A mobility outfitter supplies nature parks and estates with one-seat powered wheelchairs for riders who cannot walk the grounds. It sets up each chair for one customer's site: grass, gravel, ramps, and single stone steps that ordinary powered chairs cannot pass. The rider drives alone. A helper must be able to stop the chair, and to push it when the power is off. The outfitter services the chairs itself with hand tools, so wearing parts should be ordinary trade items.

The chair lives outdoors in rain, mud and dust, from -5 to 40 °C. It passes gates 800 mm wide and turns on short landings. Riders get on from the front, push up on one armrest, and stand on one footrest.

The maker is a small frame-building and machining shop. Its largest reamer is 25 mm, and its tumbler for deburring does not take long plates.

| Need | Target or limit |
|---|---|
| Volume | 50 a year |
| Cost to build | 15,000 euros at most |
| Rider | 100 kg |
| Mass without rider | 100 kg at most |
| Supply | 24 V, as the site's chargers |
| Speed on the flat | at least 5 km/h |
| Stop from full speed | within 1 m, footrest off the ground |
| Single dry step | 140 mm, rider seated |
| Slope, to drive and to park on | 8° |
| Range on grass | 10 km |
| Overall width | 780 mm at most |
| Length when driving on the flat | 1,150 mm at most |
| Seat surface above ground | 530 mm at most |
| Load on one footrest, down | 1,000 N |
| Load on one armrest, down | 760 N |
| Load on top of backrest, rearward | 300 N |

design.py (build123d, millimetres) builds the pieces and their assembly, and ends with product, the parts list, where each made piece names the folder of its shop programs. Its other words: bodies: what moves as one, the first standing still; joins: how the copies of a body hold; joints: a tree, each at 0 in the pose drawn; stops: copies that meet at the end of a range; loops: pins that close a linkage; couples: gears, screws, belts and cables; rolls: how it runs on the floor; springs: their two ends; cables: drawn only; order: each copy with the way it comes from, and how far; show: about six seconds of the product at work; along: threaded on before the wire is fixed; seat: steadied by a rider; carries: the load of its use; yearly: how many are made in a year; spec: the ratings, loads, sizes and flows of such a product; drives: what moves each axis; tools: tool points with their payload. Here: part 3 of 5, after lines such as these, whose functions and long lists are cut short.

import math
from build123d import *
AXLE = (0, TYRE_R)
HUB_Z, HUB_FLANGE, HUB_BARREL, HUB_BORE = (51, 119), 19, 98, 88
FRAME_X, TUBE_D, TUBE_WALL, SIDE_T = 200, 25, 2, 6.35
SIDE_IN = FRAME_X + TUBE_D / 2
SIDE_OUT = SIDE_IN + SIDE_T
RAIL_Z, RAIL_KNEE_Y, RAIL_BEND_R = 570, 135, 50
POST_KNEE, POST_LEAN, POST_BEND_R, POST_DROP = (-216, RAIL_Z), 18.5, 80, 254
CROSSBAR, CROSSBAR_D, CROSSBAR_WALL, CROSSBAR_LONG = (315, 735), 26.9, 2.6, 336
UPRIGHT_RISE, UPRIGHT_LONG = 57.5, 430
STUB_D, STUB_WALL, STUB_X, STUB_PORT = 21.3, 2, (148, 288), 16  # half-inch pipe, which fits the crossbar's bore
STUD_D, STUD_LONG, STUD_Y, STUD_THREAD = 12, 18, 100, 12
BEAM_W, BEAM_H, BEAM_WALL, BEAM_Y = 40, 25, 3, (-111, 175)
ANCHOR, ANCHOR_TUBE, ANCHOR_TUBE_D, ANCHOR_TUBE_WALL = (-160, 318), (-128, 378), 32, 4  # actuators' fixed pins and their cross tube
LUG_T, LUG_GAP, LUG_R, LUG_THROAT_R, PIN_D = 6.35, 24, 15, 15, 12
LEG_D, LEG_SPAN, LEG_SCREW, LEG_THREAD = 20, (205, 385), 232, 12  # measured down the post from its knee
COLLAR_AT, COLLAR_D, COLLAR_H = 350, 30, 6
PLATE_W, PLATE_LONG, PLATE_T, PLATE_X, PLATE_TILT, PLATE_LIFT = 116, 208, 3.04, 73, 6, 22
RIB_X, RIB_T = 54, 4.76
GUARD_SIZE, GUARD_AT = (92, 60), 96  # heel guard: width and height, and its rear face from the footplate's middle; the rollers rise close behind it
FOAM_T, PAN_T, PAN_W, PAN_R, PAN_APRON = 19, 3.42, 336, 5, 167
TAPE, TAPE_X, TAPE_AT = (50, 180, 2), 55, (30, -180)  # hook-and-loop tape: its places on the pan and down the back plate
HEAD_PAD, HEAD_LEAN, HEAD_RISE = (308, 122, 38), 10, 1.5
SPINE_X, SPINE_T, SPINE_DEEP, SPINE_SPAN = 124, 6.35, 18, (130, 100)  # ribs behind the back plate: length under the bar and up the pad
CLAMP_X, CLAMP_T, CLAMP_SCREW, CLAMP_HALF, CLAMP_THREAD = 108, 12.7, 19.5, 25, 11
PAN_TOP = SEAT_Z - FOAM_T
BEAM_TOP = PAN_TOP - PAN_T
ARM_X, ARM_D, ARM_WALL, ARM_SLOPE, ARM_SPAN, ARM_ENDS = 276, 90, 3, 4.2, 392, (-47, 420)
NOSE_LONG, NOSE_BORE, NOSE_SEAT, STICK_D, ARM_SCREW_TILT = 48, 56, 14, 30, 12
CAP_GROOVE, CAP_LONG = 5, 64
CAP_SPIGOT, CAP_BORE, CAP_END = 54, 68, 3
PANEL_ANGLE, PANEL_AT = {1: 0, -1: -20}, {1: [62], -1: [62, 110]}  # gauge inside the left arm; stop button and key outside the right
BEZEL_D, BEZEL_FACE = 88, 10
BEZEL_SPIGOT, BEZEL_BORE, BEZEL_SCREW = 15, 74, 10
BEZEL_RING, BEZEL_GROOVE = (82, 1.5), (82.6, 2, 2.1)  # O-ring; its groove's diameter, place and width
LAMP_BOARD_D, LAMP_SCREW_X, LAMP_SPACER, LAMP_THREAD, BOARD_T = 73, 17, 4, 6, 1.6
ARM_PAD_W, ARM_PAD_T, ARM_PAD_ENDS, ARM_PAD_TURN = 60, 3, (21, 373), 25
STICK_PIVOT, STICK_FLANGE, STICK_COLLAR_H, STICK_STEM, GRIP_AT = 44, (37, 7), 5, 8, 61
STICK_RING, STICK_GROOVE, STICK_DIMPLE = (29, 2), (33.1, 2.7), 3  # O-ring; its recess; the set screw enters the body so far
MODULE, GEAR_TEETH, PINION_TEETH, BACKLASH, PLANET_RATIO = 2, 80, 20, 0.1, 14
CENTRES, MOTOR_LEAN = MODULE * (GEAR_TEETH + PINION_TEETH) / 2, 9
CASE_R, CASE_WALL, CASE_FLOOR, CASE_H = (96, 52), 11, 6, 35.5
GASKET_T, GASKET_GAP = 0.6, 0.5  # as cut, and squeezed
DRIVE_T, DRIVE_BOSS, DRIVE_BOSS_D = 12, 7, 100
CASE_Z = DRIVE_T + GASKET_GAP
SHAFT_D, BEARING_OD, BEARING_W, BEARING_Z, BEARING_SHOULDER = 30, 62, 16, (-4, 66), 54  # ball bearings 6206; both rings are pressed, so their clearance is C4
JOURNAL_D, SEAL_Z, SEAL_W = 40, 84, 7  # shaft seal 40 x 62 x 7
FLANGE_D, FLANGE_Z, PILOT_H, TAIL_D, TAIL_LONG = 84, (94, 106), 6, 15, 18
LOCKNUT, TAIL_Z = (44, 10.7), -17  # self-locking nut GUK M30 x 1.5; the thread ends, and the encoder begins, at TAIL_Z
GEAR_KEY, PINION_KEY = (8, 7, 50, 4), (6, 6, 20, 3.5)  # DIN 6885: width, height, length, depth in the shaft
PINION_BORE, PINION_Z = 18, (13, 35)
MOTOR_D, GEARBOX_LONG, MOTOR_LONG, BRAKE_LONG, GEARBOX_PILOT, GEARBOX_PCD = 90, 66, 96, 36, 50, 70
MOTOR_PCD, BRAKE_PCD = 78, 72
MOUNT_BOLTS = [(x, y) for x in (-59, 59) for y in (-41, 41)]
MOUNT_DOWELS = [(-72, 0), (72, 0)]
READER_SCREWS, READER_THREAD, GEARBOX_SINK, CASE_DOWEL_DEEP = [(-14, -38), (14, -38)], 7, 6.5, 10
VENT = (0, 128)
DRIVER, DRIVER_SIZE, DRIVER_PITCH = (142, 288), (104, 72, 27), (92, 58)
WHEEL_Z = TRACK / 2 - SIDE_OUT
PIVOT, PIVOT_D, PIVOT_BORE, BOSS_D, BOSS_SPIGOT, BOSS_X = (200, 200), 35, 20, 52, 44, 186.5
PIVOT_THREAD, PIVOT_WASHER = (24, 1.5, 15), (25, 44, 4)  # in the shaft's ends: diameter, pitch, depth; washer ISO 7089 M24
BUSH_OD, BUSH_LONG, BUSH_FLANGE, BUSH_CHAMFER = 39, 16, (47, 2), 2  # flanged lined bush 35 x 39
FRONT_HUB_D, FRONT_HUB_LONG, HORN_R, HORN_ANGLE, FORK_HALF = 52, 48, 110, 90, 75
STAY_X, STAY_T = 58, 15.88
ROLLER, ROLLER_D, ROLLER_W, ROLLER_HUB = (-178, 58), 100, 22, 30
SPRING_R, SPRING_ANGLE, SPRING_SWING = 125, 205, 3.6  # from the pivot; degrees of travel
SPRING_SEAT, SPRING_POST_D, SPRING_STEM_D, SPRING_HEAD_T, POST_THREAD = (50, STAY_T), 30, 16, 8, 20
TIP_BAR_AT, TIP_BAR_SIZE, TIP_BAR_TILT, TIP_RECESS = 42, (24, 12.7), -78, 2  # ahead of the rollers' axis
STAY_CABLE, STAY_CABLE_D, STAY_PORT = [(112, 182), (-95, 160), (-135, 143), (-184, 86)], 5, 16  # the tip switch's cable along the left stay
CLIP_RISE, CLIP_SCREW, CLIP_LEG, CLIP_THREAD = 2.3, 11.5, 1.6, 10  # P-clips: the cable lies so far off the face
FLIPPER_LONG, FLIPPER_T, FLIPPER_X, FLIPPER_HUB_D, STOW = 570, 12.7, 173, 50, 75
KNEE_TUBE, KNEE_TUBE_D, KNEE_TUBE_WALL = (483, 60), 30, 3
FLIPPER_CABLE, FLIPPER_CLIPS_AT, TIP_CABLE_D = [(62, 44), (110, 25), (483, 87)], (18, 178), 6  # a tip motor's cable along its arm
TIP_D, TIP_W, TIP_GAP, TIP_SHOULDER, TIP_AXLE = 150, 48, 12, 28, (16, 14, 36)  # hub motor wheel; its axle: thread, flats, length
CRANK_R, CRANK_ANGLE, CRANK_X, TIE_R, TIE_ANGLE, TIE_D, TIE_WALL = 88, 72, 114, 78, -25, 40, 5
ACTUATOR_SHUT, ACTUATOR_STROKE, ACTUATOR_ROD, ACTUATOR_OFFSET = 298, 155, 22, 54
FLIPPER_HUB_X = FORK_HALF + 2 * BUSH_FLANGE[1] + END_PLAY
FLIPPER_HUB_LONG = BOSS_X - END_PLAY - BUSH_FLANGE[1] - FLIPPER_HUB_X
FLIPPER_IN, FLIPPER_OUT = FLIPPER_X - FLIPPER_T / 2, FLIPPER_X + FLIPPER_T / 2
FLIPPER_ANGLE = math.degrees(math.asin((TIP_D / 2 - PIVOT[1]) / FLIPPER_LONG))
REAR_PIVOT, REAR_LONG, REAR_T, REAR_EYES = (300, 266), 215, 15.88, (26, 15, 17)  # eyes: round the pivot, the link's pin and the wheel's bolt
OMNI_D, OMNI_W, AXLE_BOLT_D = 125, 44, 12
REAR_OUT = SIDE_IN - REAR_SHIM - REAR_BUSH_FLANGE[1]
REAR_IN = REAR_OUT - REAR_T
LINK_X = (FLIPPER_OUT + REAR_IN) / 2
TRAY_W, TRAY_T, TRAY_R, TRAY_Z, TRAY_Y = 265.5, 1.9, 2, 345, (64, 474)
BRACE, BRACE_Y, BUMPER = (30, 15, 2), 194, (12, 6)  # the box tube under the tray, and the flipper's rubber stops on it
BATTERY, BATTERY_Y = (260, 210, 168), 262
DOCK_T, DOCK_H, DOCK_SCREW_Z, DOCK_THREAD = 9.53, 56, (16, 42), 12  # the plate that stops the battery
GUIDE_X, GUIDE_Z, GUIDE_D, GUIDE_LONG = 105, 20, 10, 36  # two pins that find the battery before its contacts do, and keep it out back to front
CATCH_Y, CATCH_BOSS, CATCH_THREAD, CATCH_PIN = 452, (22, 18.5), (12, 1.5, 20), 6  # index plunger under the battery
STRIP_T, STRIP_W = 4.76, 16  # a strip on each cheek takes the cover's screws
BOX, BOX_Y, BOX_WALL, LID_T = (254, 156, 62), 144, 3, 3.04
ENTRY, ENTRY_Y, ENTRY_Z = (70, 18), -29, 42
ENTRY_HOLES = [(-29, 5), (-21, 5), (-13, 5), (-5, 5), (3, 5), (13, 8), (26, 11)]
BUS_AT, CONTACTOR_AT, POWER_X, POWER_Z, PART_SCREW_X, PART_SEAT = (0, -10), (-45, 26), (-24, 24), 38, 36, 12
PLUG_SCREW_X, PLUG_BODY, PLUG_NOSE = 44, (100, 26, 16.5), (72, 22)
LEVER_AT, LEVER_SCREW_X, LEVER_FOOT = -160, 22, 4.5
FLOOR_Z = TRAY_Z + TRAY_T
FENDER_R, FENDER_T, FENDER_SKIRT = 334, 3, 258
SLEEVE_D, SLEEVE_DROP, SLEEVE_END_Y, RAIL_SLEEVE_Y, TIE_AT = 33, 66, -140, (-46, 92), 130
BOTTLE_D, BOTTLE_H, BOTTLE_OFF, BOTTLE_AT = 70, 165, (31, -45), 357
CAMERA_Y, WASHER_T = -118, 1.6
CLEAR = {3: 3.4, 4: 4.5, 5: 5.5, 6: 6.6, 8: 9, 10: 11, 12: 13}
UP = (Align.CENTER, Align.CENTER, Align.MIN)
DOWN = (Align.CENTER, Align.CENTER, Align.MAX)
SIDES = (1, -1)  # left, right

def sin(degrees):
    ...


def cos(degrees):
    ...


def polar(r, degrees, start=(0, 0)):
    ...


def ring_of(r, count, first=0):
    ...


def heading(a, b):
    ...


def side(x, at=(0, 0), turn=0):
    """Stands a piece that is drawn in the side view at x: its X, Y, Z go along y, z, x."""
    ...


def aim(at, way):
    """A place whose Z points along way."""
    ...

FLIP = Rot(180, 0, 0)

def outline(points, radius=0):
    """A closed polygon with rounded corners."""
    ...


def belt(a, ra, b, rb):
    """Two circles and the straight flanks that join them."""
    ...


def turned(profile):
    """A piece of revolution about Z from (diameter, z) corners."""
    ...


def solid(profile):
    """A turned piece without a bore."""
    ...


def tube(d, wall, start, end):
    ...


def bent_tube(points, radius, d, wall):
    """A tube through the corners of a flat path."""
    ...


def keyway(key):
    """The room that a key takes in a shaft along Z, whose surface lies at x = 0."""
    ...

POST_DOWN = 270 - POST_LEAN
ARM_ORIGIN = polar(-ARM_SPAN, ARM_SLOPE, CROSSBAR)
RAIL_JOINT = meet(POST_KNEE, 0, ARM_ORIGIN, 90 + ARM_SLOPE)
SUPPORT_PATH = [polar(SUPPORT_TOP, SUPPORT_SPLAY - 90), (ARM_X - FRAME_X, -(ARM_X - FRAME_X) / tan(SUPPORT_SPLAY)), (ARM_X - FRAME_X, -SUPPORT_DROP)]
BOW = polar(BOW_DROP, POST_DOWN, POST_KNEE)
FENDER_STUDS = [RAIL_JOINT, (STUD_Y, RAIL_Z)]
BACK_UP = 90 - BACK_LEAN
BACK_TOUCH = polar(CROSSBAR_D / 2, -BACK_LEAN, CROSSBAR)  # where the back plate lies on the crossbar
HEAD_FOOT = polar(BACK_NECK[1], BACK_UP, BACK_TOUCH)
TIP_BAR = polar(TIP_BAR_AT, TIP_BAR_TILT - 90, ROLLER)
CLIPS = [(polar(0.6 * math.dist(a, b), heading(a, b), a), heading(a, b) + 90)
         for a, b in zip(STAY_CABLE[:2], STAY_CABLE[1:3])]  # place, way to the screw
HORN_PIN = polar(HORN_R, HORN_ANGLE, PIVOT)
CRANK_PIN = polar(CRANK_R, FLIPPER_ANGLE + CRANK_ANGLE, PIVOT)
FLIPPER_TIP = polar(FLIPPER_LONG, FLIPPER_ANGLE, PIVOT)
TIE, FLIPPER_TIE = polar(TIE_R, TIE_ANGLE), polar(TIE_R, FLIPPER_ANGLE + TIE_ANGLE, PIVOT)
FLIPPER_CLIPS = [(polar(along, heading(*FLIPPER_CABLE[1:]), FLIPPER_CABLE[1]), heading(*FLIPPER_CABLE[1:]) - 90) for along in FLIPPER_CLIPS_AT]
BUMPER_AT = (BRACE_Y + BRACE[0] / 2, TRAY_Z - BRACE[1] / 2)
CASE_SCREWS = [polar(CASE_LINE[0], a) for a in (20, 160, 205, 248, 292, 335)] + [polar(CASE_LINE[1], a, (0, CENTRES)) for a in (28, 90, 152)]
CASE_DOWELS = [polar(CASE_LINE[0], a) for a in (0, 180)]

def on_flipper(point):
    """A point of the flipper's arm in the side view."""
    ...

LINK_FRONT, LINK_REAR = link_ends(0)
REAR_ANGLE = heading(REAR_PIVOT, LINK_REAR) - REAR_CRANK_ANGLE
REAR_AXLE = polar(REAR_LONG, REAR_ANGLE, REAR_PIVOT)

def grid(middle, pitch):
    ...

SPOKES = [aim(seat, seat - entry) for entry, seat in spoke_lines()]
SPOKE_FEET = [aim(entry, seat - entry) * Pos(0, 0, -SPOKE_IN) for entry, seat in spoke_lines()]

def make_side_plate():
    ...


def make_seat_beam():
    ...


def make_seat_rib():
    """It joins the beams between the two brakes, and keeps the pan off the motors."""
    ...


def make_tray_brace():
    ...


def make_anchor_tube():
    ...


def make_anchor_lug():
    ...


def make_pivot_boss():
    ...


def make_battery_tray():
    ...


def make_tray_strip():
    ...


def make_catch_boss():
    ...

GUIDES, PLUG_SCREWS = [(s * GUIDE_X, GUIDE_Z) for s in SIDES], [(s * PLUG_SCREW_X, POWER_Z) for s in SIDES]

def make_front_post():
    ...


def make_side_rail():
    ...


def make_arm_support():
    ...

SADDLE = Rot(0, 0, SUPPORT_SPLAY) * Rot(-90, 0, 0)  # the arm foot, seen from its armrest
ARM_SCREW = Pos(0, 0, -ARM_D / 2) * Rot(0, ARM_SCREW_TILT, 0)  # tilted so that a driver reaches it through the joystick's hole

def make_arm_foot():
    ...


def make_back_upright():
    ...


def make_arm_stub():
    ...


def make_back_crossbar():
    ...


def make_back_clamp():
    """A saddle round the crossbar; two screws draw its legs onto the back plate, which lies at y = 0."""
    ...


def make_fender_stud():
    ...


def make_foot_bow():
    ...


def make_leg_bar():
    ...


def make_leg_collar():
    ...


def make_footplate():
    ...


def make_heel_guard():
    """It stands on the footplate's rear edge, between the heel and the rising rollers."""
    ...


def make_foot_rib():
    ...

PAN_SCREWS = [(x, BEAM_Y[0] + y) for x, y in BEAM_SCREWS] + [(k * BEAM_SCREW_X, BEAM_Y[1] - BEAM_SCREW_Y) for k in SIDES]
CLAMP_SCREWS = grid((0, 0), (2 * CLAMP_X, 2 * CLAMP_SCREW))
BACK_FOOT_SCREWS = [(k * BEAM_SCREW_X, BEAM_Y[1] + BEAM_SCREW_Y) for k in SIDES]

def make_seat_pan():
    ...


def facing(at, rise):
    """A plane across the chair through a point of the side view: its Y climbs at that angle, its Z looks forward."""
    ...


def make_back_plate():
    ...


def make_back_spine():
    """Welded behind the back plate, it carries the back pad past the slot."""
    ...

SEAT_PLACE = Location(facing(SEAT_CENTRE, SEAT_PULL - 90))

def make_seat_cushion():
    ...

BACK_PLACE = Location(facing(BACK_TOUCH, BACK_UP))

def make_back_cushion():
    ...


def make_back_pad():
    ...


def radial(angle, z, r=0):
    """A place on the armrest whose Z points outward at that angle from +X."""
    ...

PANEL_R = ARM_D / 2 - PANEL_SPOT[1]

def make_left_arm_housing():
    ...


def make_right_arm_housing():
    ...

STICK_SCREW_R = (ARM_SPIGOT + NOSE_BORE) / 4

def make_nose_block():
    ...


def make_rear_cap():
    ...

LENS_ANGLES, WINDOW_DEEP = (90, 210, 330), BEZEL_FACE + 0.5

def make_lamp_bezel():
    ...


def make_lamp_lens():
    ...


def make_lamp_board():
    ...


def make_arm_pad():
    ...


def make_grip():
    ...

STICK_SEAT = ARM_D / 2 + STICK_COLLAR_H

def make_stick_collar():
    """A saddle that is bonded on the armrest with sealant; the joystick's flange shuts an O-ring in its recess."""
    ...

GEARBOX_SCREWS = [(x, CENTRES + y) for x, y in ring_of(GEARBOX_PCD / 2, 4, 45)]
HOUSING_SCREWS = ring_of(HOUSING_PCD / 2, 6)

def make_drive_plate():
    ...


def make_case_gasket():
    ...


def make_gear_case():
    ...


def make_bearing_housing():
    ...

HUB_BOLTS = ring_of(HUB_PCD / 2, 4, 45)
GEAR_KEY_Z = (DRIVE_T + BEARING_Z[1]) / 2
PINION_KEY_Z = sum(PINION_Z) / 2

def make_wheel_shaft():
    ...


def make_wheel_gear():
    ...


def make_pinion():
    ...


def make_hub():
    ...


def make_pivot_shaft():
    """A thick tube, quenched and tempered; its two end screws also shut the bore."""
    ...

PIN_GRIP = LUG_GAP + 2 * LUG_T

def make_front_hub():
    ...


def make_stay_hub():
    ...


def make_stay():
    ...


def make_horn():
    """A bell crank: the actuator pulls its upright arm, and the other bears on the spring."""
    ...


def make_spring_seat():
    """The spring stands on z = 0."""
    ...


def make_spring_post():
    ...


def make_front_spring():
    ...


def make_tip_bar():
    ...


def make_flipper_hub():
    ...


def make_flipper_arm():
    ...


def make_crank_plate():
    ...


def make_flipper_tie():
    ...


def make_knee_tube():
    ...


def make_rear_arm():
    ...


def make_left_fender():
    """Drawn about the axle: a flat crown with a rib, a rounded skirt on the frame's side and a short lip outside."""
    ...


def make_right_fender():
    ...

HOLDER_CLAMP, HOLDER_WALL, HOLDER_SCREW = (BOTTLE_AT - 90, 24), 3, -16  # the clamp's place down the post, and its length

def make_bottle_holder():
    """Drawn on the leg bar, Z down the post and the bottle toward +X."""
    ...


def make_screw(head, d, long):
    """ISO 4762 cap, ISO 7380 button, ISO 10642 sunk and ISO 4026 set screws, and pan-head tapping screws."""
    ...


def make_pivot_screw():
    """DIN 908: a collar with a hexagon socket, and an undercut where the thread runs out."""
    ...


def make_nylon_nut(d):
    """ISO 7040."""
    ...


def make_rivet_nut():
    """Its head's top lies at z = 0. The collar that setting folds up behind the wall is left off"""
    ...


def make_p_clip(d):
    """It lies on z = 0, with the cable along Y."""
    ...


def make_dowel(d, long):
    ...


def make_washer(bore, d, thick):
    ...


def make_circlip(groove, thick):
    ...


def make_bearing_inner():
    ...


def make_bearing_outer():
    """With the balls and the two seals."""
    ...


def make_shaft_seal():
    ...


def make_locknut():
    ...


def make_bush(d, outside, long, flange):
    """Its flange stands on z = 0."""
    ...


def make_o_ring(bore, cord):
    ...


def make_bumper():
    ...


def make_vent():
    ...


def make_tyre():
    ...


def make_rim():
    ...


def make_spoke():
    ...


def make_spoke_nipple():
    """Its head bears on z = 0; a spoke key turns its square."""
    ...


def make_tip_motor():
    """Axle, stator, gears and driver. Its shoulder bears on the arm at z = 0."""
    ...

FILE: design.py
def make_tip_wheel():
    near, far = TIP_GAP, TIP_GAP + TIP_W
    with BuildPart() as wheel:
        with BuildSketch(Plane.XZ) as flat:
            add(outline([(d / 2, z) for d, z in [(20.1, near), (50, near), (56, near + 3), (114, near + 3), (118, near), (TIP_D, near), (TIP_D, far),
                                                 (118, far), (114, far - 3), (0, far - 3), (0, far - 7.8), (105, far - 7.8), (105, near + 7.8),
                                                 (20.1, near + 7.8)]]))
            fillet(flat.vertices().group_by(Axis.X)[-1], 10)
        revolve(axis=Axis.Z)
    return wheel.part


WHEEL_BORE, WHEEL_SPACER = 16, 3


def make_wheel_sleeve(long):
    """The inner rings and spacers of a small wheel, which its bolt clamps."""
    half, inner = long / 2, long / 2 - WHEEL_SPACER
    return turned([(d, k * z) for k in SIDES for d, z in [(AXLE_BOLT_D + 0.1, half), (20, half), (20, inner), (WHEEL_BORE, inner)][::k]])


def make_roller():
    half, hub = ROLLER_W / 2, ROLLER_HUB / 2 - WHEEL_SPACER - 0.1
    with BuildPart() as roller:
        with BuildSketch(Plane.XZ) as flat:
            add(outline([(d / 2, k * z) for k in SIDES
                         for d, z in [(WHEEL_BORE + 0.1, hub), (34, hub), (38, 4), (70, 4), (74, half), (ROLLER_D, half)][::k]]))
            fillet(flat.vertices().group_by(Axis.X)[-1], 7)
        revolve(axis=Axis.Z)
    return roller.part


def make_omni_wheel():
    """Two rows of barrel rollers that let it run sideways; they are drawn fast to the wheel"""
    half, r = OMNI_W / 2 - WHEEL_SPACER - 0.1, OMNI_D / 2
    with BuildPart() as omni:
        add(turned([(d, k * z) for k in SIDES for d, z in [(WHEEL_BORE + 0.1, half), (40, half), (44, 3), (84, 3), (92, 15), (98, 15)][::k]]))
        with BuildSketch(Plane.XZ) as barrel:
            with BuildLine():
                ThreePointArc((7.3, -14), (9, 0), (7.3, 14))
                Polyline((7.3, 14), (0, 14), (0, -14), (7.3, -14))
            make_face()
        roller = revolve(barrel.sketch, Axis.Z, mode=Mode.PRIVATE)
        add([Rot(0, 0, 22.5 * k) * Pos(r - 9, 0, 9.6 * (-1) ** k) * Rot(90, 0, 0) * roller for k in range(16)])
    return omni.part


# ---------------------------------------------------------------- Bought: gearmotor, brake and encoder; z = 0 is the gearbox's mounting face
MOTOR_Z = -GEARBOX_LONG
BRAKE_Z = MOTOR_Z - MOTOR_LONG
MOTOR_SHAFT = 11
MOTOR_SCREWS = ring_of(MOTOR_PCD / 2, 4, 45)
BRAKE_SCREWS = ring_of(BRAKE_PCD / 2, 3, 90)
PINION_CLIP = (17, 1.3)  # groove for a circlip DIN 471 18 x 1.2
SOCKETS = ((MOTOR_Z - 14, 10), (MOTOR_Z - 70, 5))  # phases and Hall sensors, on the motor's underside


def make_gearbox_case():
    with BuildPart() as case:
        add(turned([(25.2, 3), (GEARBOX_PILOT - 1, 3), (GEARBOX_PILOT - 0.04, 2.5), (GEARBOX_PILOT - 0.04, 0), (MOTOR_D - 2, 0), (MOTOR_D, -1),
                    (MOTOR_D, MOTOR_Z), (40, MOTOR_Z), (40, MOTOR_Z + 3),
                    (20.2, MOTOR_Z + 3), (20.2, MOTOR_Z + 14), (72, MOTOR_Z + 14), (72, -16), (25.2, -16)]))
        for places, z, way, d in ((ring_of(GEARBOX_PCD / 2, 4, 45), 0, DOWN, 6), (MOTOR_SCREWS, MOTOR_Z, UP, 5)):
            with Locations(*[(x, y, z) for x, y in places]):
                Cylinder(d / 2, 13, align=way, mode=Mode.SUBTRACT)
    return case.part


def make_gearbox_carrier():
    """The output shaft. Both stages' planets are drawn as three plain rolls"""
    groove, wide = PINION_CLIP
    with BuildPart() as carrier:
        add(solid([(66, -24), (66, -16.2), (25, -16.2), (25, PINION_Z[0]), (PINION_BORE - 0.01, PINION_Z[0]), (PINION_BORE - 0.01, PINION_Z[1]),
                   (groove, PINION_Z[1]),
                   (groove, PINION_Z[1] + wide), (PINION_BORE - 0.01, PINION_Z[1] + wide), (PINION_BORE - 0.01, PINION_Z[1] + 3.5)]))
        with Locations(*[(x, y, -24) for x, y in ring_of(22.5, 3)]):
            Cylinder(13, 27, align=DOWN)
        with Locations((PINION_BORE / 2, 0, PINION_KEY_Z)):
            add(keyway(PINION_KEY), mode=Mode.SUBTRACT)
    return carrier.part


def flat_shaft(start, end):
    """The motor's shaft end, with its flat."""
    with BuildPart() as shaft:
        add(solid([(MOTOR_SHAFT, start), (MOTOR_SHAFT, end)]))
        split(bisect_by=Plane.YZ.offset(MOTOR_SHAFT / 2 - 1.5), keep=Keep.BOTTOM)
    return shaft.part


def make_gearbox_sun():
    with BuildPart() as sun:
        add(solid([(20, MOTOR_Z + 3), (20, MOTOR_Z + 14), (18, MOTOR_Z + 14), (18, -24.3)]))
        add(flat_shaft(MOTOR_Z, MOTOR_Z + 21), mode=Mode.SUBTRACT)
    return sun.part


def make_motor_stator():
    with BuildPart() as stator:
        add(turned([(12.1, MOTOR_Z + 2.5), (39.96, MOTOR_Z + 2.5), (39.96, MOTOR_Z), (MOTOR_D, MOTOR_Z), (MOTOR_D, MOTOR_Z - 24),
                    (MOTOR_D - 2, MOTOR_Z - 25), (MOTOR_D - 2, BRAKE_Z + 13),
                    (MOTOR_D, BRAKE_Z + 12), (MOTOR_D, BRAKE_Z), (12.1, BRAKE_Z), (12.1, BRAKE_Z + 14), (47, BRAKE_Z + 14), (47, MOTOR_Z - 12),
                    (12.1, MOTOR_Z - 12)]))
        with Locations(*[(x, y, BRAKE_Z) for x, y in MOTOR_SCREWS]):
            Cylinder(2.65, MOTOR_LONG, align=UP, mode=Mode.SUBTRACT)
            Cylinder(4.5, 6, align=UP, mode=Mode.SUBTRACT)
        with Locations(*[(x, y, BRAKE_Z) for x, y in BRAKE_SCREWS]):
            Cylinder(2, 11, align=UP, mode=Mode.SUBTRACT)
        for z, d in SOCKETS:
            with Locations(radial(270, z, MOTOR_D / 2)):
                Cylinder(d / 2 + 2, 8, mode=Mode.SUBTRACT)
    return stator.part


def make_motor_rotor():
    with BuildPart() as rotor:
        add(solid([(12, BRAKE_Z), (12, BRAKE_Z + 14.2), (46, BRAKE_Z + 14.2), (46, MOTOR_Z - 12.2), (12, MOTOR_Z - 12.2), (12, MOTOR_Z + 3)]))
        add(flat_shaft(BRAKE_Z - 24, MOTOR_Z + 20))
    return rotor.part


def make_brake_body():
    with BuildPart() as body:
        add(turned([(25, BRAKE_Z), (87, BRAKE_Z), (87, BRAKE_Z - BRAKE_LONG + 1), (85, BRAKE_Z - BRAKE_LONG), (25, BRAKE_Z - BRAKE_LONG),
                    (25, BRAKE_Z - 11.1), (62, BRAKE_Z - 11.1),
                    (62, BRAKE_Z - 4.9), (25, BRAKE_Z - 4.9)]))
        with Locations(*[(x, y, BRAKE_Z) for x, y in BRAKE_SCREWS]):
            Cylinder(2.15, BRAKE_LONG, align=DOWN, mode=Mode.SUBTRACT)
        with Locations((0, 16, BRAKE_Z - BRAKE_LONG)):
            Box(76, 6, 5, align=DOWN)  # the yoke that the release cable pulls
    return body.part


def make_brake_disc():
    with BuildPart() as disc:
        add(solid([(24, BRAKE_Z - 22), (24, BRAKE_Z - 11), (60, BRAKE_Z - 11), (60, BRAKE_Z - 5), (24, BRAKE_Z - 5), (24, BRAKE_Z - 2)]))
        add(flat_shaft(BRAKE_Z - 24, BRAKE_Z), mode=Mode.SUBTRACT)
    return disc.part


def make_encoder_ring():
    with BuildPart() as ring:
        add(turned([(TAIL_D, 0), (40.74, 0), (40.74, 10), (27, 10), (27, TAIL_LONG), (TAIL_D, TAIL_LONG)]))
        with Locations(radial(0, 14)):
            Cylinder(2, 20, align=UP, mode=Mode.SUBTRACT)
    return ring.part


def make_encoder_reader():
    with BuildPart() as reader:
        with BuildSketch():
            with Locations((0, 21 + 12.5)):
                RectangleRounded(35, 25, 3)
            with Locations(*[(x, -y) for x, y in READER_SCREWS]):
                Circle(1.7, mode=Mode.SUBTRACT)
        extrude(amount=10)
    return reader.part


# ---------------------------------------------------------------- Bought: actuators and electrics
ACTUATOR_MOTOR_END = 176


def make_actuator_case():
    """Its rear pin is the origin and lies along X; the rod points along Z."""
    with BuildPart() as case:
        with BuildSketch(Plane.XY.offset(30)):
            with Locations((-ACTUATOR_OFFSET / 2, 0)):
                SlotCenterToCenter(ACTUATOR_OFFSET, 54)
        extrude(amount=44)
        fillet(case.edges().group_by(Axis.Z)[0] + case.edges().group_by(Axis.Z)[-1], 3)
        add(solid([(40, 70), (40, ACTUATOR_SHUT - 42), (43, ACTUATOR_SHUT - 42), (43, ACTUATOR_SHUT - 28)]))
        with Locations((-ACTUATOR_OFFSET, 0)):
            add(solid([(50, 70), (50, ACTUATOR_MOTOR_END - 3), (44, ACTUATOR_MOTOR_END)]))
        with BuildSketch(Plane.YZ):
            add(belt((0, 0), 13, (0, 31), 12))
            Circle(PIN_D / 2 + 0.05, mode=Mode.SUBTRACT)
        extrude(amount=ACTUATOR_ROD / 2, both=True)
        with Locations((0, 0, 72)):
            Cylinder(ACTUATOR_ROD / 2 + 0.1, ACTUATOR_SHUT, align=UP, mode=Mode.SUBTRACT)
    return case.part


def make_actuator_rod():
    with BuildPart() as rod:
        add(solid([(ACTUATOR_ROD, 74 - ACTUATOR_SHUT), (ACTUATOR_ROD, 10), (ACTUATOR_ROD - 6, 13)]))
        Cylinder(PIN_D / 2 + 0.05, 2 * ACTUATOR_ROD, rotation=(0, 90, 0), mode=Mode.SUBTRACT)
    return rod.part


def block(size, corner, holes=(), d=0):
    """A case with rounded corners on z = 0, with upright holes."""
    with BuildPart() as case:
        with BuildSketch():
            RectangleRounded(size[0], size[1], corner)
            if holes:
                with Locations(*holes):
                    Circle(d / 2, mode=Mode.SUBTRACT)
        extrude(amount=size[2])
    return case.part


def make_motor_driver():
    wide, high, thick = DRIVER_SIZE
    with BuildPart() as driver:
        add(block(DRIVER_SIZE, 5, grid((0, 0), DRIVER_PITCH), CLEAR[4]))
        with Locations(*[(x, y, 5.5) for x, y in grid((0, 0), (wide, high))]):
            Box(22, 24, thick, align=UP, mode=Mode.SUBTRACT)
        with Locations(*[(x, 0, thick) for x in range(-32, 33, 8)]):
            Box(3.5, high - 10, 8, mode=Mode.SUBTRACT)  # cooling ribs
    return driver.part


def make_battery():
    socket = lambda d, lead, deep: solid([(d + 2 * lead, 0), (d, lead), (d, deep)])
    with BuildPart() as battery:
        Box(*BATTERY, align=(Align.CENTER, Align.MIN, Align.MIN))
        fillet(battery.edges(), 6)
        with Locations(*[aim((x, 0, POWER_Z), (0, 1, 0)) for x in POWER_X]):
            add(socket(10, 1.5, 16), mode=Mode.SUBTRACT)
        with Locations(*[aim((x, 0, z), (0, 1, 0)) for x, z in GUIDES]):
            add(socket(GUIDE_D + 0.4, 3, GUIDE_LONG - DOCK_T + 2), mode=Mode.SUBTRACT)
        with Locations((0, CATCH_Y - BATTERY_Y, 0)):
            add(socket(CATCH_PIN + 1, 0.5, CATCH_PIN + 1), mode=Mode.SUBTRACT)
        with Locations((0, BATTERY[1], 34)):
            Box(110, 40, 22, mode=Mode.SUBTRACT)  # hand grip
        with Locations(aim((75, BATTERY[1], 34), (0, 1, 0))):
            Cylinder(11, 20, mode=Mode.SUBTRACT)  # charging socket
    return battery.part


def make_docking_plug():
    """Its body stands on z = 0, and its nose reaches through the docking plate. The contacts float in it by 0.5 each way."""
    with BuildPart() as plug:
        add(block(PLUG_BODY, 3, [(x, 0) for x, _ in PLUG_SCREWS], CLEAR[4]))
        with Locations((0, 0, 0.5 - DOCK_T)):
            add(block((*PLUG_NOSE, DOCK_T), 4))
        with Locations(*[(x, 0) for x in POWER_X]):
            Cylinder(5, 3 * PLUG_BODY[2], mode=Mode.SUBTRACT)
    return plug.part


PLUG_DEEP = DOCK_T + PLUG_BODY[2]


def make_docking_contact():
    return solid([(10, -PLUG_DEEP), (10, 12), (7, 14)])


CONTACTOR, BUS, SWITCH_DEEP, STICK_FOOT, TIP_SWITCH_TOP = (54, 32, 44), (56, 24, 40), 34, 14, 36


def footed(size):
    """An electric part with a foot and a screw hole at each end."""
    with BuildPart() as part:
        add(block(size, 3))
        add(block((2 * PART_SCREW_X + 12, 14, 4), 5, [(k * PART_SCREW_X, 0) for k in SIDES], 4))
    return part.part


def make_contactor():
    return footed(CONTACTOR)


def make_bus_block():
    return footed(BUS)


def make_entry_plate():
    """Its flange stands on z = 0, and a barb holds behind the box's wall."""
    # A membrane shuts each way that has no cable; all are drawn open
    wide, high = ENTRY
    with BuildPart() as entry:
        add(block((wide + 5, high + 5, 2.5), 5))
        with Locations((0, 0, -BOX_WALL)):
            add(block((wide, high, BOX_WALL), 3))
        with Locations((0, 0, -BOX_WALL - 1.5)):
            add(block((wide - 8, high + 1.2, 1.5), 3))
        for x, d in ENTRY_HOLES:
            with Locations((x, 0)):
                Cylinder(d / 2, 20, mode=Mode.SUBTRACT)
    return entry.part


def make_grommet():
    return turned([(8, 2), (16, 2), (16, 0), (12, 0), (12, -BOX_WALL), (14, -BOX_WALL), (13, -BOX_WALL - 1.5), (8, -BOX_WALL - 1.5)])


SWITCH_D, SWITCH_THREAD = 16, 9.5
SWITCH_BODY = [(15, -SWITCH_DEEP), (15, -SWITCH_THREAD), (SWITCH_D, -SWITCH_THREAD), (SWITCH_D, 0), (20, 0), (20, 5)]


def make_stop_button():
    """The panel's face lies at z = 0. The contact block, which clips on from behind, is drawn round"""
    with BuildPart() as button:
        add(solid([*SWITCH_BODY, (13, 5), (13, 13), (30, 13), (30, 27)]))
        fillet(button.edges().group_by(Axis.Z)[-1], 6)
    return button.part


def make_key_switch():
    with BuildPart() as switch:
        add(solid([*SWITCH_BODY, (17, 8)]))
        with Locations(Pos(0, 0, 17) * Rot(90, 0, 0)):
            Cylinder(11, 3)
    return switch.part


def make_battery_gauge():
    return solid([*SWITCH_BODY, (17, 6)])


def make_blanking_plug():
    return solid([*SWITCH_BODY[2:-1], (20, 2), (18, 3)])


def make_switch_nut():
    return tube(20, 2, -4, 0)


def make_tip_switch():
    """It finds the step by light, and its face lies back in the tip bar."""
    with BuildPart() as switch:
        add(solid([(12, TIP_RECESS), (12, TIP_SWITCH_TOP)]))
        with BuildSketch(Plane.XY.offset(TIP_BAR_SIZE[1])):
            RegularPolygon(8.5, 6, major_radius=False)
        extrude(amount=4)
    return switch.part


def make_joystick_base():
    """Drawn upright on the armrest's axis."""
    (wide, high), seat = STICK_FLANGE, STICK_SEAT
    with BuildPart() as base:
        add(solid([(STICK_D - 0.1, STICK_FOOT), (STICK_D - 0.1, seat), (wide, seat), (wide, seat + high - 2), (wide - 4, seat + high)]))
        with Locations((0, 0, STICK_PIVOT)):
            Sphere(9.1, mode=Mode.SUBTRACT)
            Cone(5, 10, 16, align=UP, mode=Mode.SUBTRACT)
        with Locations(aim((0, STICK_DIMPLE - STICK_D / 2, STICK_SCREW_R), (0, -1, 0))):
            Cylinder(2.1, STICK_DIMPLE, align=UP, mode=Mode.SUBTRACT)  # it marks forward, and takes the set screw's tip
    return base.part


def make_joystick_stem():
    with BuildPart() as stem:
        with Locations((0, 0, STICK_PIVOT)):
            Sphere(9)
            Cylinder(STICK_STEM / 2, GRIP_AT + 30 - STICK_PIVOT, align=UP)
    return stem.part


def make_arm_knob():
    """Its tip lies at z = 0."""
    top = ARM_D / 2 - STUB_D / 2 + 1
    return solid([(6.5, 0), (8, 1), (8, top), (34, top), (36, top + 1), (36, top + 6), (33, top + 8)])


def make_release_lever():
    with BuildPart() as lever:
        add(block((2 * LEVER_SCREW_X + 14, 40, LEVER_FOOT), 5, [(k * LEVER_SCREW_X, 0) for k in SIDES], CLEAR[3]))
        add(block((26, 40, 20), 4))
        with Locations((0, -16, 10)):
            add(block((20, 20, 10), 2))  # the freewheel switch
        with BuildSketch(Plane.YZ):
            add(belt((5, 16), 8, (62, 34), 5))
        extrude(amount=7, both=True)
    return lever.part


# ---------------------------------------------------------------- Bought: fittings
def make_tube_plug(d, wall, hole=0):
    """The tube ends at z = 0, and squeezes three soft ribs; a cable may pass through the hole."""
    bore = d - 2 * wall
    ribs = [corner for z in (-12, -8, -4) for corner in ((bore - 1.5, z), (bore + 0.6, z + 2.5), (bore - 1.5, z + 3))]
    return turned([(hole, 0), (bore - 5, 0), (bore - 5, -12), *ribs, (bore - 1.5, 0), (d, 0), (d, 1.5), (d - 3, 3), (hole, 3)])


def make_post_sleeve():
    return bent_tube([polar(SLEEVE_DROP, POST_DOWN), (0, 0), (SLEEVE_END_Y - POST_KNEE[0], 0)], POST_BEND_R, SLEEVE_D, (SLEEVE_D - TUBE_D) / 2)


def make_rail_sleeve():
    return tube(SLEEVE_D - 3, (SLEEVE_D - 3 - TUBE_D) / 2, *RAIL_SLEEVE_Y)


def make_post_band():
    return tube(TUBE_D + 3, 1.5, -2, 2)


def make_bottle():
    """It stands on z = 0."""
    d, top = BOTTLE_D, BOTTLE_H
    grooves = [p for z in (top - 62, top - 44, top - 26) for p in ((d, z - 3), (d - 3, z), (d, z + 3))]
    with BuildPart() as bottle:
        add(solid([(d - 8, 0), (d, 4), *grooves, (d, top - 6), (d - 8, top), (d - 10, top), (d - 10, top + 4), (d - 6, top + 4), (d - 6, top + 18),
                   (d - 12, top + 22)]))
        with Locations(Pos(0, 0, top + 20) * Rot(90, 0, 0)):
            add(tube(44, 6, -6, 6))  # carrying loop
    return bottle.part


CAMERA_SCREW_X = 18


def camera_clamp(start, end):
    """Half of a handlebar clamp, round a tube along Y."""
    with BuildPart() as half:
        with Locations((0, 0, start)):
            add(block((48, 16, end - start), 6, [(k * CAMERA_SCREW_X, 0) for k in SIDES], 4 if start > 0 else CLEAR[4]))
        with Locations(Rot(90, 0, 0)):
            Cylinder(TUBE_D / 2, 40, mode=Mode.SUBTRACT)
    return half.part


def make_camera():
    with BuildPart() as camera:
        add(camera_clamp(0.5, 16))
        add(solid([(22, 15), (22, 22), (14, 24), (14, 44)]))
        with Locations(aim((0, 0, 33), (1, 0, 0))):
            add(solid([(8, -12), (8, 14), (15, 16), (15, 26)]))  # thumb screw
        with Locations(Pos(-4, 14, 64) * Rot(90, 0, 0)):
            add(block((60, 44, 28), 7))
        with Locations(Pos(12, -14, 71) * Rot(90, 0, 0)):
            add(block((25, 25, 6), 5))  # lens
        with Locations(Pos(-18, -13, 64) * Rot(90, 0, 0)):
            add(block((20, 28, 2), 2), mode=Mode.SUBTRACT)  # front screen
    return camera.part


def make_camera_cap():
    return camera_clamp(-16, -0.5)


# ---------------------------------------------------------------- Frames of the sub-assemblies
def stand(x, at, rise, across=(1, 0, 0)):
    """A place at x whose Z climbs at that angle in the side view."""
    return Location(Plane(origin=(x, *at), x_dir=across, z_dir=(0, cos(rise), sin(rise))))


def outward(s, x=0, at=(0, 0), turn=0):
    """A place on one side whose Z points outward; its Y stands upright, or leans by turn."""
    return Location(Plane(origin=(s * x, *at), x_dir=(0, s * cos(turn), s * sin(turn)), z_dir=(s, 0, 0)))


def on_side(s, x, thick, at=(0, 0)):
    """For a flat piece of the side view that begins x from the middle."""
    return side(s * x - (s < 0) * thick, at)


WHEELS = [outward(s, SIDE_OUT, AXLE) for s in SIDES]
DRIVES = [outward(s, SIDE_OUT, AXLE, -MOTOR_LEAN) for s in SIDES]
MOTORS = [drive * Pos(0, CENTRES) for drive in DRIVES]
PINIONS = [motor * Rot(0, 0, 180 / PINION_TEETH) for motor in MOTORS]
DRIVERS = [outward(-s, -SIDE_IN, DRIVER) for s in SIDES]
ARMS = [stand(s * ARM_X, ARM_ORIGIN, ARM_SLOPE, (-1, 0, 0)) for s in SIDES]
HANDED = [arm * Rot(0, 90 - 90 * s, 0) for s, arm in zip(SIDES, ARMS)]
BEZELS = [arm * Pos(0, 0, ARM_ENDS[0]) for arm in ARMS]
CAPS = [arm * Pos(0, 0, ARM_ENDS[1]) for arm in ARMS]
STICKS = [arm * Rot(-90, 0, 180) for arm in ARMS]
SADDLES = [arm * SADDLE for arm in HANDED]
CAP_PANELS = [cap * Pos(0, 0, CAP_GROOVE + CAP_LONG) for cap in CAPS]
SIDE_PANELS = [arm * radial(PANEL_ANGLE[s], z, PANEL_R) for s, arm in zip(SIDES, ARMS) for z in PANEL_AT[s]]  # gauge, stop button, key
SIDE_PANEL_T = PANEL_R - math.sqrt((ARM_D / 2 - ARM_WALL) ** 2 - 10**2)
POSTS = [stand(s * FRAME_X, POST_KNEE, POST_DOWN, (-1, 0, 0)) for s in SIDES]  # Z down the post, Y to the rear
UPRIGHTS = [stand(s * FRAME_X, CROSSBAR, UPRIGHT_RISE) for s in SIDES]
STUDS = [outward(s, SIDE_IN, at) for s in SIDES for at in FENDER_STUDS]
HOLDER = POSTS[1] * Rot(0, 0, heading((0, 0), BOTTLE_OFF))
FOOTPLATES = [Pos(s * PLATE_X, 0, 0) * Location(facing(BOW, -PLATE_TILT)) * Pos(0, 2, PLATE_LIFT) for s in SIDES]
BOX_PLACE, DOCK = Pos(0, BOX_Y, FLOOR_Z), Location(facing((BATTERY_Y, FLOOR_Z), 90))
CATCH = Pos(0, CATCH_Y, TRAY_Z - CATCH_BOSS[1])
SPRING = Location(facing(polar(SPRING_R, SPRING_ANGLE, PIVOT), SPRING_ANGLE - 180))
TIP = Location(facing(TIP_BAR, TIP_BAR_TILT))
ENTRIES = [BOX_PLACE * side(s * BOX[0] / 2, (ENTRY_Y, ENTRY_Z)) * Rot(90 - 90 * s, 0, 0) for s in SIDES]
LEVER = BACK_PLACE * Pos(0, LEVER_AT, -PAN_T) * Rot(0, 180, 0)
CAMERA = Pos(FRAME_X, CAMERA_Y, RAIL_Z)
RAMS = [(CRANK_X, CRANK_PIN), (0, HORN_PIN)]  # the flipper's actuator, then the front support's
LUG_X = (LUG_GAP + LUG_T) / 2
PINS = [side(x + PIN_GRIP / 2, ANCHOR) * FLIP for x, _ in RAMS] + [side(x - PIN_GRIP / 2, at) for x, at in RAMS]
BUSHES = [*[outward(s, x, PIVOT) for x in (FRONT_HUB_LONG / 2, FORK_HALF) for s in SIDES],
          *[place for s in SIDES for place in (outward(s, FLIPPER_HUB_X + FLIPPER_HUB_LONG, PIVOT), outward(-s, -FLIPPER_HUB_X, PIVOT))]]
ROLLERS = [outward(s, STAY_X + (STAY_T + ROLLER_HUB) / 2, ROLLER) for s in SIDES]
ROLLER_NUTS = [outward(-s, STAY_T / 2 - STAY_X, ROLLER) for s in SIDES]
OMNIS = [outward(s, REAR_OUT + OMNI_W / 2, REAR_AXLE) for s in SIDES]

REAR_PIVOTS = [outward(s, SIDE_IN, REAR_PIVOT) for s in SIDES]
# Each side's front pin, then its rear pin; Z points from the link to the arm that the pin goes through
LINK_PINS = [outward(k * s, k * LINK_X, at) for s in SIDES for k, at in ((-1, LINK_FRONT), (1, LINK_REAR))]
TIP_MOTORS = [side(s * FLIPPER_IN, FLIPPER_TIP, FLIPPER_ANGLE) * Rot(90 + 90 * s, 0, 0) for s in SIDES]
CLIP_PLACES = [side(STAY_X - STAY_T / 2, at, turn) * FLIP for at, turn in CLIPS]
ARM_CLIPS = [side(s * FLIPPER_IN, on_flipper(at), FLIPPER_ANGLE + turn) * Rot(90 + 90 * s, 0, 0) for s in SIDES for at, turn in FLIPPER_CLIPS]


def at_holes(frames, holes, z, flip=False):
    """Screws in a pattern of each frame, with their heads up or, flipped, down."""
    return [frame * Pos(x, y, z) * Rot(180 * flip, 0, 0) for frame in frames for x, y in holes]


def copies(piece, places):
    return [place * piece for place in places]


if __name__ == "__main__":
    assembly = Compound(children=[
        *copies(make_side_plate(), [on_side(s, SIDE_IN, SIDE_T) for s in SIDES]),  # Side plate
        *copies(make_seat_beam(), [Pos(0, y, BEAM_TOP - BEAM_H / 2) for y in BEAM_Y]),  # Seat beam
        Pos(0, sum(BEAM_Y) / 2, BEAM_TOP - BEAM_H / 2) * make_seat_rib(),  # Seat rib-1
        Pos(0, BRACE_Y, BUMPER_AT[1]) * make_tray_brace(),  # Tray brace-1
        *copies(make_bumper(), [aim((s * FLIPPER_X, *BUMPER_AT), (0, -1, 0)) for s in SIDES]),  # Flipper bumper
        side(0, ANCHOR_TUBE) * make_anchor_tube(),  # Anchor tube-1
        *copies(make_anchor_lug(), [side(x + k * LUG_X, ANCHOR) for x, _ in RAMS for k in SIDES]),  # Anchor lug
        *copies(make_pivot_boss(), [outward(s, 0, PIVOT) for s in SIDES]),  # Pivot boss
        Location() * make_battery_tray(),  # Battery tray-1
        *copies(make_tray_strip(), [on_side(s, TRAY_W / 2, STRIP_T) for s in SIDES]),  # Tray strip
        CATCH * make_catch_boss(),  # Catch boss-1
        *copies(make_arm_support(), HANDED),  # Arm support
        *copies(make_arm_foot(), SADDLES),  # Arm foot
        *copies(make_front_post(), [side(s * FRAME_X, POST_KNEE) for s in SIDES]),  # Front post
        *copies(make_side_rail(), [side(s * FRAME_X, RAIL_JOINT) for s in SIDES]),  # Side rail
        *copies(make_back_upright(), UPRIGHTS),  # Back upright
        *copies(make_arm_stub(), [outward(s, 0, CROSSBAR, UPRIGHT_RISE + 90 - 90 * s) for s in SIDES]),  # Arm stub
        side(0, CROSSBAR) * make_back_crossbar(),  # Back crossbar-1
        *copies(make_fender_stud(), STUDS),  # Fender stud
        *copies(make_tube_plug(ANCHOR_TUBE_D, ANCHOR_TUBE_WALL), [outward(s, SIDE_OUT, ANCHOR_TUBE) for s in SIDES]),  # Anchor plug
        *copies(make_tube_plug(TUBE_D, TUBE_WALL), [arm * aim(SUPPORT_PATH[-1], (0, -1, 0)) for arm in HANDED]),  # Support plug
        *copies(make_tube_plug(TUBE_D, TUBE_WALL, 5), at_holes(UPRIGHTS, [(0, 0)], -UPRIGHT_LONG, True)),  # Upright grommet
        *copies(make_post_sleeve(), [side(s * FRAME_X, POST_KNEE) for s in SIDES]),  # Post sleeve
        *copies(make_rail_sleeve(), [stand(s * FRAME_X, (0, RAIL_Z), 0) for s in SIDES]),  # Rail sleeve
        *copies(make_post_band(), [post * Pos(0, 0, TIE_AT) for post in POSTS]),  # Post band

        Location(facing(BOW, 90 - POST_LEAN)) * make_foot_bow(),  # Foot bow-1
        *copies(make_leg_bar(), POSTS),  # Leg bar
        *copies(make_leg_collar(), [post * Pos(0, 0, COLLAR_AT) for post in POSTS]),  # Leg collar
        *copies(make_foot_rib(), [side(s * PLATE_X + k * RIB_X, BOW, -PLATE_TILT) for s in SIDES for k in SIDES]),  # Foot rib
        *copies(make_footplate(), FOOTPLATES),  # Footplate
        *copies(make_heel_guard(), [plate * Pos(0, GUARD_AT, PLATE_T) * Rot(90, 0, 0) for plate in FOOTPLATES]),  # Heel guard
        *copies(make_screw("button", 6, 12), [post * radial(90, LEG_SCREW, TUBE_D / 2) for post in POSTS]),  # Leg screw
        HOLDER * make_bottle_holder(),  # Bottle holder-1
        HOLDER * aim((HOLDER_SCREW, 8, HOLDER_CLAMP[0] + HOLDER_CLAMP[1] / 2), (0, 1, 0)) * make_screw("pan", 3.5, 16),  # Holder screw-1
        HOLDER * Pos(math.hypot(*BOTTLE_OFF), 0, BOTTLE_AT) * FLIP * make_bottle(),  # Bottle-1
        CAMERA * make_camera(),  # Camera-1
        CAMERA * make_camera_cap(),  # Camera clamp-1
        *copies(make_screw("cap", 4, 25), at_holes([CAMERA], [(k * CAMERA_SCREW_X, 0) for k in SIDES], -16, True)),  # Camera screw

        Location() * make_seat_pan(),  # Seat pan-1
        Location() * make_back_plate(),  # Back plate-1
        *copies(make_back_spine(), [side(s * SPINE_X) for s in SIDES]),  # Back spine
        *copies(make_rivet_nut(), at_holes([Location()], PAN_SCREWS + BACK_FOOT_SCREWS, BEAM_TOP)),  # Seat nut
        *copies(make_screw("button", 6, 16), at_holes([Location()], PAN_SCREWS + BACK_FOOT_SCREWS, PAN_TOP)),  # Seat screw
        *copies(make_back_clamp(), [side(s * CLAMP_X, BACK_TOUCH, BACK_UP) for s in SIDES]),  # Back clamp
        *copies(make_screw("button", 5, 12), at_holes([BACK_PLACE], CLAMP_SCREWS, -PAN_T, True)),  # Back screw
        *copies(block(TAPE, 3), [frame * Pos(s * TAPE_X, at) for frame, at in zip((Pos(0, 0, PAN_TOP), BACK_PLACE), TAPE_AT)
                                 for s in SIDES]),  # Cushion tape
        SEAT_PLACE * make_seat_cushion(),  # Seat cushion-1
        BACK_PLACE * make_back_cushion(),  # Back cushion-1
        Location(facing(HEAD_FOOT, 90 - HEAD_LEAN)) * Pos(0, HEAD_RISE + HEAD_PAD[1] / 2) * make_back_pad(),  # Back pad-1
        LEVER * make_release_lever(),  # Release lever-1
        *copies(make_screw("cap", 3, 8), at_holes([LEVER], [(k * LEVER_SCREW_X, 0) for k in SIDES], LEVER_FOOT)),  # Lever screw

        ARMS[0] * make_left_arm_housing(),  # Left arm housing-1
        ARMS[1] * make_right_arm_housing(),  # Right arm housing-1
        *copies(make_nose_block(), HANDED),  # Nose block
        *copies(make_screw("cap", 6, 25), [saddle * ARM_SCREW * Pos(0, 0, NOSE_SEAT) for saddle in SADDLES]),  # Arm screw
        *copies(make_rear_cap(), CAPS),  # Rear cap
        *copies(make_arm_knob(), [arm * radial(90, ARM_SPAN, STUB_D / 2) for arm in ARMS]),  # Arm knob
        *copies(make_stop_button(), [CAP_PANELS[0], SIDE_PANELS[1]]),  # Stop button
        SIDE_PANELS[2] * make_key_switch(),  # Key switch-1
        SIDE_PANELS[0] * make_battery_gauge(),  # Battery gauge-1
        CAP_PANELS[1] * make_blanking_plug(),  # Blanking plug-1
        *copies(make_switch_nut(), at_holes(CAP_PANELS, [(0, 0)], -CAP_END) + at_holes(SIDE_PANELS, [(0, 0)], -SIDE_PANEL_T)),  # Switch nut
        *copies(make_stick_collar(), STICKS),  # Stick collar
        *copies(make_o_ring(*STICK_RING), at_holes(STICKS, [(0, 0)], STICK_SEAT - STICK_GROOVE[1] / 2)),  # Stick seal
        *copies(make_joystick_base(), STICKS),  # Joystick base
        *copies(make_joystick_stem(), STICKS),  # Joystick stem
        *copies(make_grip(), [stick * Pos(0, 0, GRIP_AT) for stick in STICKS]),  # Grip
        *copies(make_screw("set", 4, 12), at_holes(ARMS, [(0, STICK_SCREW_R)], STICK_DIMPLE - STICK_D / 2 - 12, True)),  # Joystick screw
        *copies(make_arm_pad(), [arm * Rot(0, 0, -s * ARM_PAD_TURN) for s, arm in zip(SIDES, ARMS)]),  # Arm pad
        *copies(make_lamp_bezel(), BEZELS),  # Lamp bezel
        *copies(make_o_ring(*BEZEL_RING), at_holes(BEZELS, [(0, 0)], BEZEL_GROOVE[1] + BEZEL_GROOVE[2] / 2)),  # Bezel seal
        *copies(make_lamp_lens(), [bezel * Pos(0, 0, -BEZEL_FACE) * Rot(0, 0, middle) for bezel in BEZELS for middle in LENS_ANGLES]),  # Lamp lens
        *copies(make_washer(3.2, 6, LAMP_SPACER), at_holes(BEZELS, [(k * LAMP_SCREW_X, 0) for k in SIDES], 0)),  # Lamp spacer
        *copies(make_lamp_board(), [bezel * Pos(0, 0, LAMP_SPACER + BOARD_T) * FLIP for bezel in BEZELS]),  # Lamp board
        *copies(make_screw("cap", 3, 10), at_holes(BEZELS, [(k * LAMP_SCREW_X, 0) for k in SIDES], LAMP_SPACER + BOARD_T)),  # Lamp screw
        *copies(make_screw("button", 4, 8), [bezel * radial(270, BEZEL_SCREW, ARM_D / 2) for bezel in BEZELS]),  # Bezel screw

        *copies(make_drive_plate(), DRIVES),  # Drive plate
        *copies(make_case_gasket(), at_holes(DRIVES, [(0, 0)], DRIVE_T - (GASKET_T - GASKET_GAP) / 2)),  # Case gasket
        *copies(make_gear_case(), at_holes(DRIVES, [(0, 0)], CASE_Z)),  # Gear case
        *copies(make_dowel(5, 20), at_holes(DRIVES, CASE_DOWELS, 1)),  # Case dowel
        *copies(make_screw("cap", 5, 45), at_holes(DRIVES, CASE_SCREWS, CASE_Z + CASE_H)),  # Case screw
        *copies(make_vent(), at_holes(DRIVES, [VENT], CASE_Z + CASE_H)),  # Case vent
        *copies(make_bearing_housing(), DRIVES),  # Bearing housing
        *copies(make_screw("sunk", 5, 12), at_holes(DRIVES, HOUSING_SCREWS, CASE_Z + CASE_H)),  # Housing screw
        *copies(make_bearing_outer(), [wheel * Pos(0, 0, z) for wheel in WHEELS for z in BEARING_Z]),  # Bearing outer ring
        *copies(make_bearing_inner(), [wheel * Pos(0, 0, z) for wheel in WHEELS for z in BEARING_Z]),  # Bearing inner ring
        *copies(make_shaft_seal(), at_holes(WHEELS, [(0, 0)], SEAL_Z)),  # Shaft seal
        *copies(make_wheel_shaft(), WHEELS),  # Wheel shaft
        *copies(keyway(GEAR_KEY), at_holes(WHEELS, [(SHAFT_D / 2, 0)], GEAR_KEY_Z)),  # Gear key
        *copies(make_wheel_gear(), WHEELS),  # Wheel gear
        *copies(make_locknut(), at_holes(WHEELS, [(0, 0)], BEARING_Z[0])),  # Locknut
        *copies(make_encoder_ring(), at_holes(WHEELS, [(0, 0)], TAIL_Z, True)),  # Encoder ring
        *copies(make_screw("set", 4, 6), [wheel * radial(0, TAIL_Z - 14, TAIL_D / 2 + 6) for wheel in WHEELS]),  # Encoder screw
        *copies(make_washer(3.2, 6, -TAIL_Z - DRIVE_BOSS), at_holes(DRIVES, READER_SCREWS, TAIL_Z)),  # Reader spacer
        *copies(make_encoder_reader(), at_holes(DRIVES, [(0, 0)], TAIL_Z, True)),  # Encoder reader
        *copies(make_screw("cap", 3, 25), at_holes(DRIVES, READER_SCREWS, TAIL_Z - 10, True)),  # Reader screw
        *copies(make_gearbox_case(), MOTORS),  # Gearbox case
        *copies(make_gearbox_carrier(), PINIONS),  # Gearbox carrier
        *copies(make_gearbox_sun(), MOTORS),  # Gearbox sun
        *copies(make_screw("cap", 6, 16), at_holes(DRIVES, GEARBOX_SCREWS, DRIVE_T - GEARBOX_SINK)),  # Gearbox screw
        *copies(keyway(PINION_KEY), at_holes(PINIONS, [(PINION_BORE / 2, 0)], PINION_KEY_Z)),  # Pinion key
        *copies(make_pinion(), PINIONS),  # Pinion
        *copies(make_circlip(PINION_CLIP[0], 1.2), at_holes(PINIONS, [(0, 0)], PINION_Z[1] + 0.05)),  # Pinion circlip
        *copies(make_motor_stator(), MOTORS),  # Motor stator
        *copies(make_motor_rotor(), MOTORS),  # Motor rotor
        *copies(make_screw("cap", 5, 100), at_holes(MOTORS, MOTOR_SCREWS, BRAKE_Z + 6, True)),  # Motor screw
        *copies(make_brake_body(), MOTORS),  # Brake body
        *copies(make_brake_disc(), MOTORS),  # Brake disc
        *copies(make_screw("cap", 4, 45), at_holes(MOTORS, BRAKE_SCREWS, BRAKE_Z - BRAKE_LONG, True)),  # Brake screw
        *copies(make_dowel(8, 16), at_holes(DRIVES, MOUNT_DOWELS, -SIDE_T)),  # Drive dowel
        *copies(make_washer(8.4, 16, WASHER_T), at_holes(DRIVES, MOUNT_BOLTS, -SIDE_T, True)),  # Drive washer
        *copies(make_screw("cap", 8, 20), at_holes(DRIVES, MOUNT_BOLTS, -SIDE_T - WASHER_T, True)),  # Drive bolt
        *copies(make_motor_driver(), DRIVERS),  # Motor driver
        *copies(make_screw("cap", 4, 10), at_holes(DRIVERS, grid((0, 0), DRIVER_PITCH), 5.5)),  # Driver screw

        *copies(make_hub(), WHEELS),  # Hub
        *copies(make_rim(), WHEELS),  # Rim
        *copies(make_spoke(), [wheel * foot for wheel in WHEELS for foot in SPOKE_FEET]),  # Spoke
        *copies(make_spoke_nipple(), [wheel * seat for wheel in WHEELS for seat in SPOKES]),  # Spoke nipple
        *copies(make_tyre(), at_holes(WHEELS, [(0, 0)], WHEEL_Z)),  # Tyre
        *copies(make_washer(10.5, 20, 2), at_holes(WHEELS, HUB_BOLTS, HUB_Z[1])),  # Hub washer
        *copies(make_screw("cap", 10, 25), at_holes(WHEELS, HUB_BOLTS, HUB_Z[1] + 2)),  # Hub bolt
        side(SIDE_OUT, AXLE) * make_left_fender(),  # Left fender-1
        side(-SIDE_OUT, AXLE) * make_right_fender(),  # Right fender-1
        *copies(make_washer(6.4, 18, WASHER_T), at_holes(STUDS, [(0, 0)], STUD_LONG + FENDER_T)),  # Fender washer
        *copies(make_screw("button", 6, 12), at_holes(STUDS, [(0, 0)], STUD_LONG + FENDER_T + WASHER_T)),  # Fender screw

        side(0, PIVOT) * make_pivot_shaft(),  # Pivot shaft-1
        *copies(make_washer(*PIVOT_WASHER), [outward(s, SIDE_OUT, PIVOT) for s in SIDES]),  # Pivot washer
        *copies(make_pivot_screw(), [outward(s, SIDE_OUT + PIVOT_WASHER[2], PIVOT) for s in SIDES]),  # Pivot screw
        *copies(make_bush(PIVOT_D, BUSH_OD, BUSH_LONG, BUSH_FLANGE), BUSHES),  # Pivot bush
        side(0, PIVOT) * make_front_hub(),  # Front hub-1
        *copies(make_horn(), [side(k * LUG_X, PIVOT) for k in SIDES]),  # Horn
        SPRING * make_spring_post(),  # Spring post-1
        SPRING * make_front_spring(),  # Front spring-1
        SPRING * make_spring_seat(),  # Spring seat-1
        SPRING * Pos(0, 0, -SPRING_SEAT[1]) * FLIP * make_washer(10.5, 30, 2.5),  # Spring washer-1
        SPRING * Pos(0, 0, -SPRING_SEAT[1] - 2.5) * FLIP * make_screw("cap", 10, 20),  # Spring screw-1
        *copies(make_stay_hub(), [outward(s, 0, PIVOT) for s in SIDES]),  # Stay hub
        *copies(make_stay(), [side(s * STAY_X, PIVOT) for s in SIDES]),  # Stay
        TIP * make_tip_bar(),  # Tip bar-1
        TIP * make_tip_switch(),  # Tip switch-1
        *copies(make_p_clip(STAY_CABLE_D), CLIP_PLACES),  # Cable clip
        *copies(make_p_clip(TIP_CABLE_D), ARM_CLIPS),  # Arm clip
        *copies(make_screw("button", 5, 10), at_holes(CLIP_PLACES + ARM_CLIPS, [(CLIP_SCREW, 0)], CLIP_LEG)),  # Clip screw
        *copies(make_roller(), ROLLERS),  # Roller
        *copies(make_wheel_sleeve(ROLLER_HUB), ROLLERS),  # Roller sleeve
        *copies(make_screw("cap", 12, 65), at_holes(ROLLERS, [(0, 0)], ROLLER_HUB / 2)),  # Roller bolt
        *copies(make_washer(13, 24, 2.5), ROLLER_NUTS),  # Roller washer
        *copies(make_nylon_nut(AXLE_BOLT_D), at_holes(ROLLER_NUTS, [(0, 0)], 2.5)),  # Roller nut
        *copies(make_flipper_hub(), [outward(s, FLIPPER_HUB_X, PIVOT) for s in SIDES]),  # Flipper hub
        *copies(make_flipper_arm(), [side(s * FLIPPER_X, PIVOT, FLIPPER_ANGLE) for s in SIDES]),  # Flipper arm
        *copies(make_crank_plate(), [side(CRANK_X + k * LUG_X, PIVOT, FLIPPER_ANGLE) for k in SIDES]),  # Crank plate
        side(0, FLIPPER_TIE) * make_flipper_tie(),  # Flipper tie-1
        side(0, on_flipper(KNEE_TUBE)) * make_knee_tube(),  # Knee tube-1
        *copies(make_tip_motor(), TIP_MOTORS),  # Tip motor
        *copies(make_tip_wheel(), TIP_MOTORS),  # Tip wheel
        *copies(make_washer(17, 30, 3), at_holes(TIP_MOTORS, [(0, 0)], -FLIPPER_T, True)),  # Tip washer
        *copies(make_nylon_nut(TIP_AXLE[0]), at_holes(TIP_MOTORS, [(0, 0)], -FLIPPER_T - 3, True)),  # Tip nut

        *copies(make_rear_arm(), [side(s * (REAR_IN + REAR_T / 2), REAR_PIVOT, REAR_ANGLE) for s in SIDES]),  # Rear arm
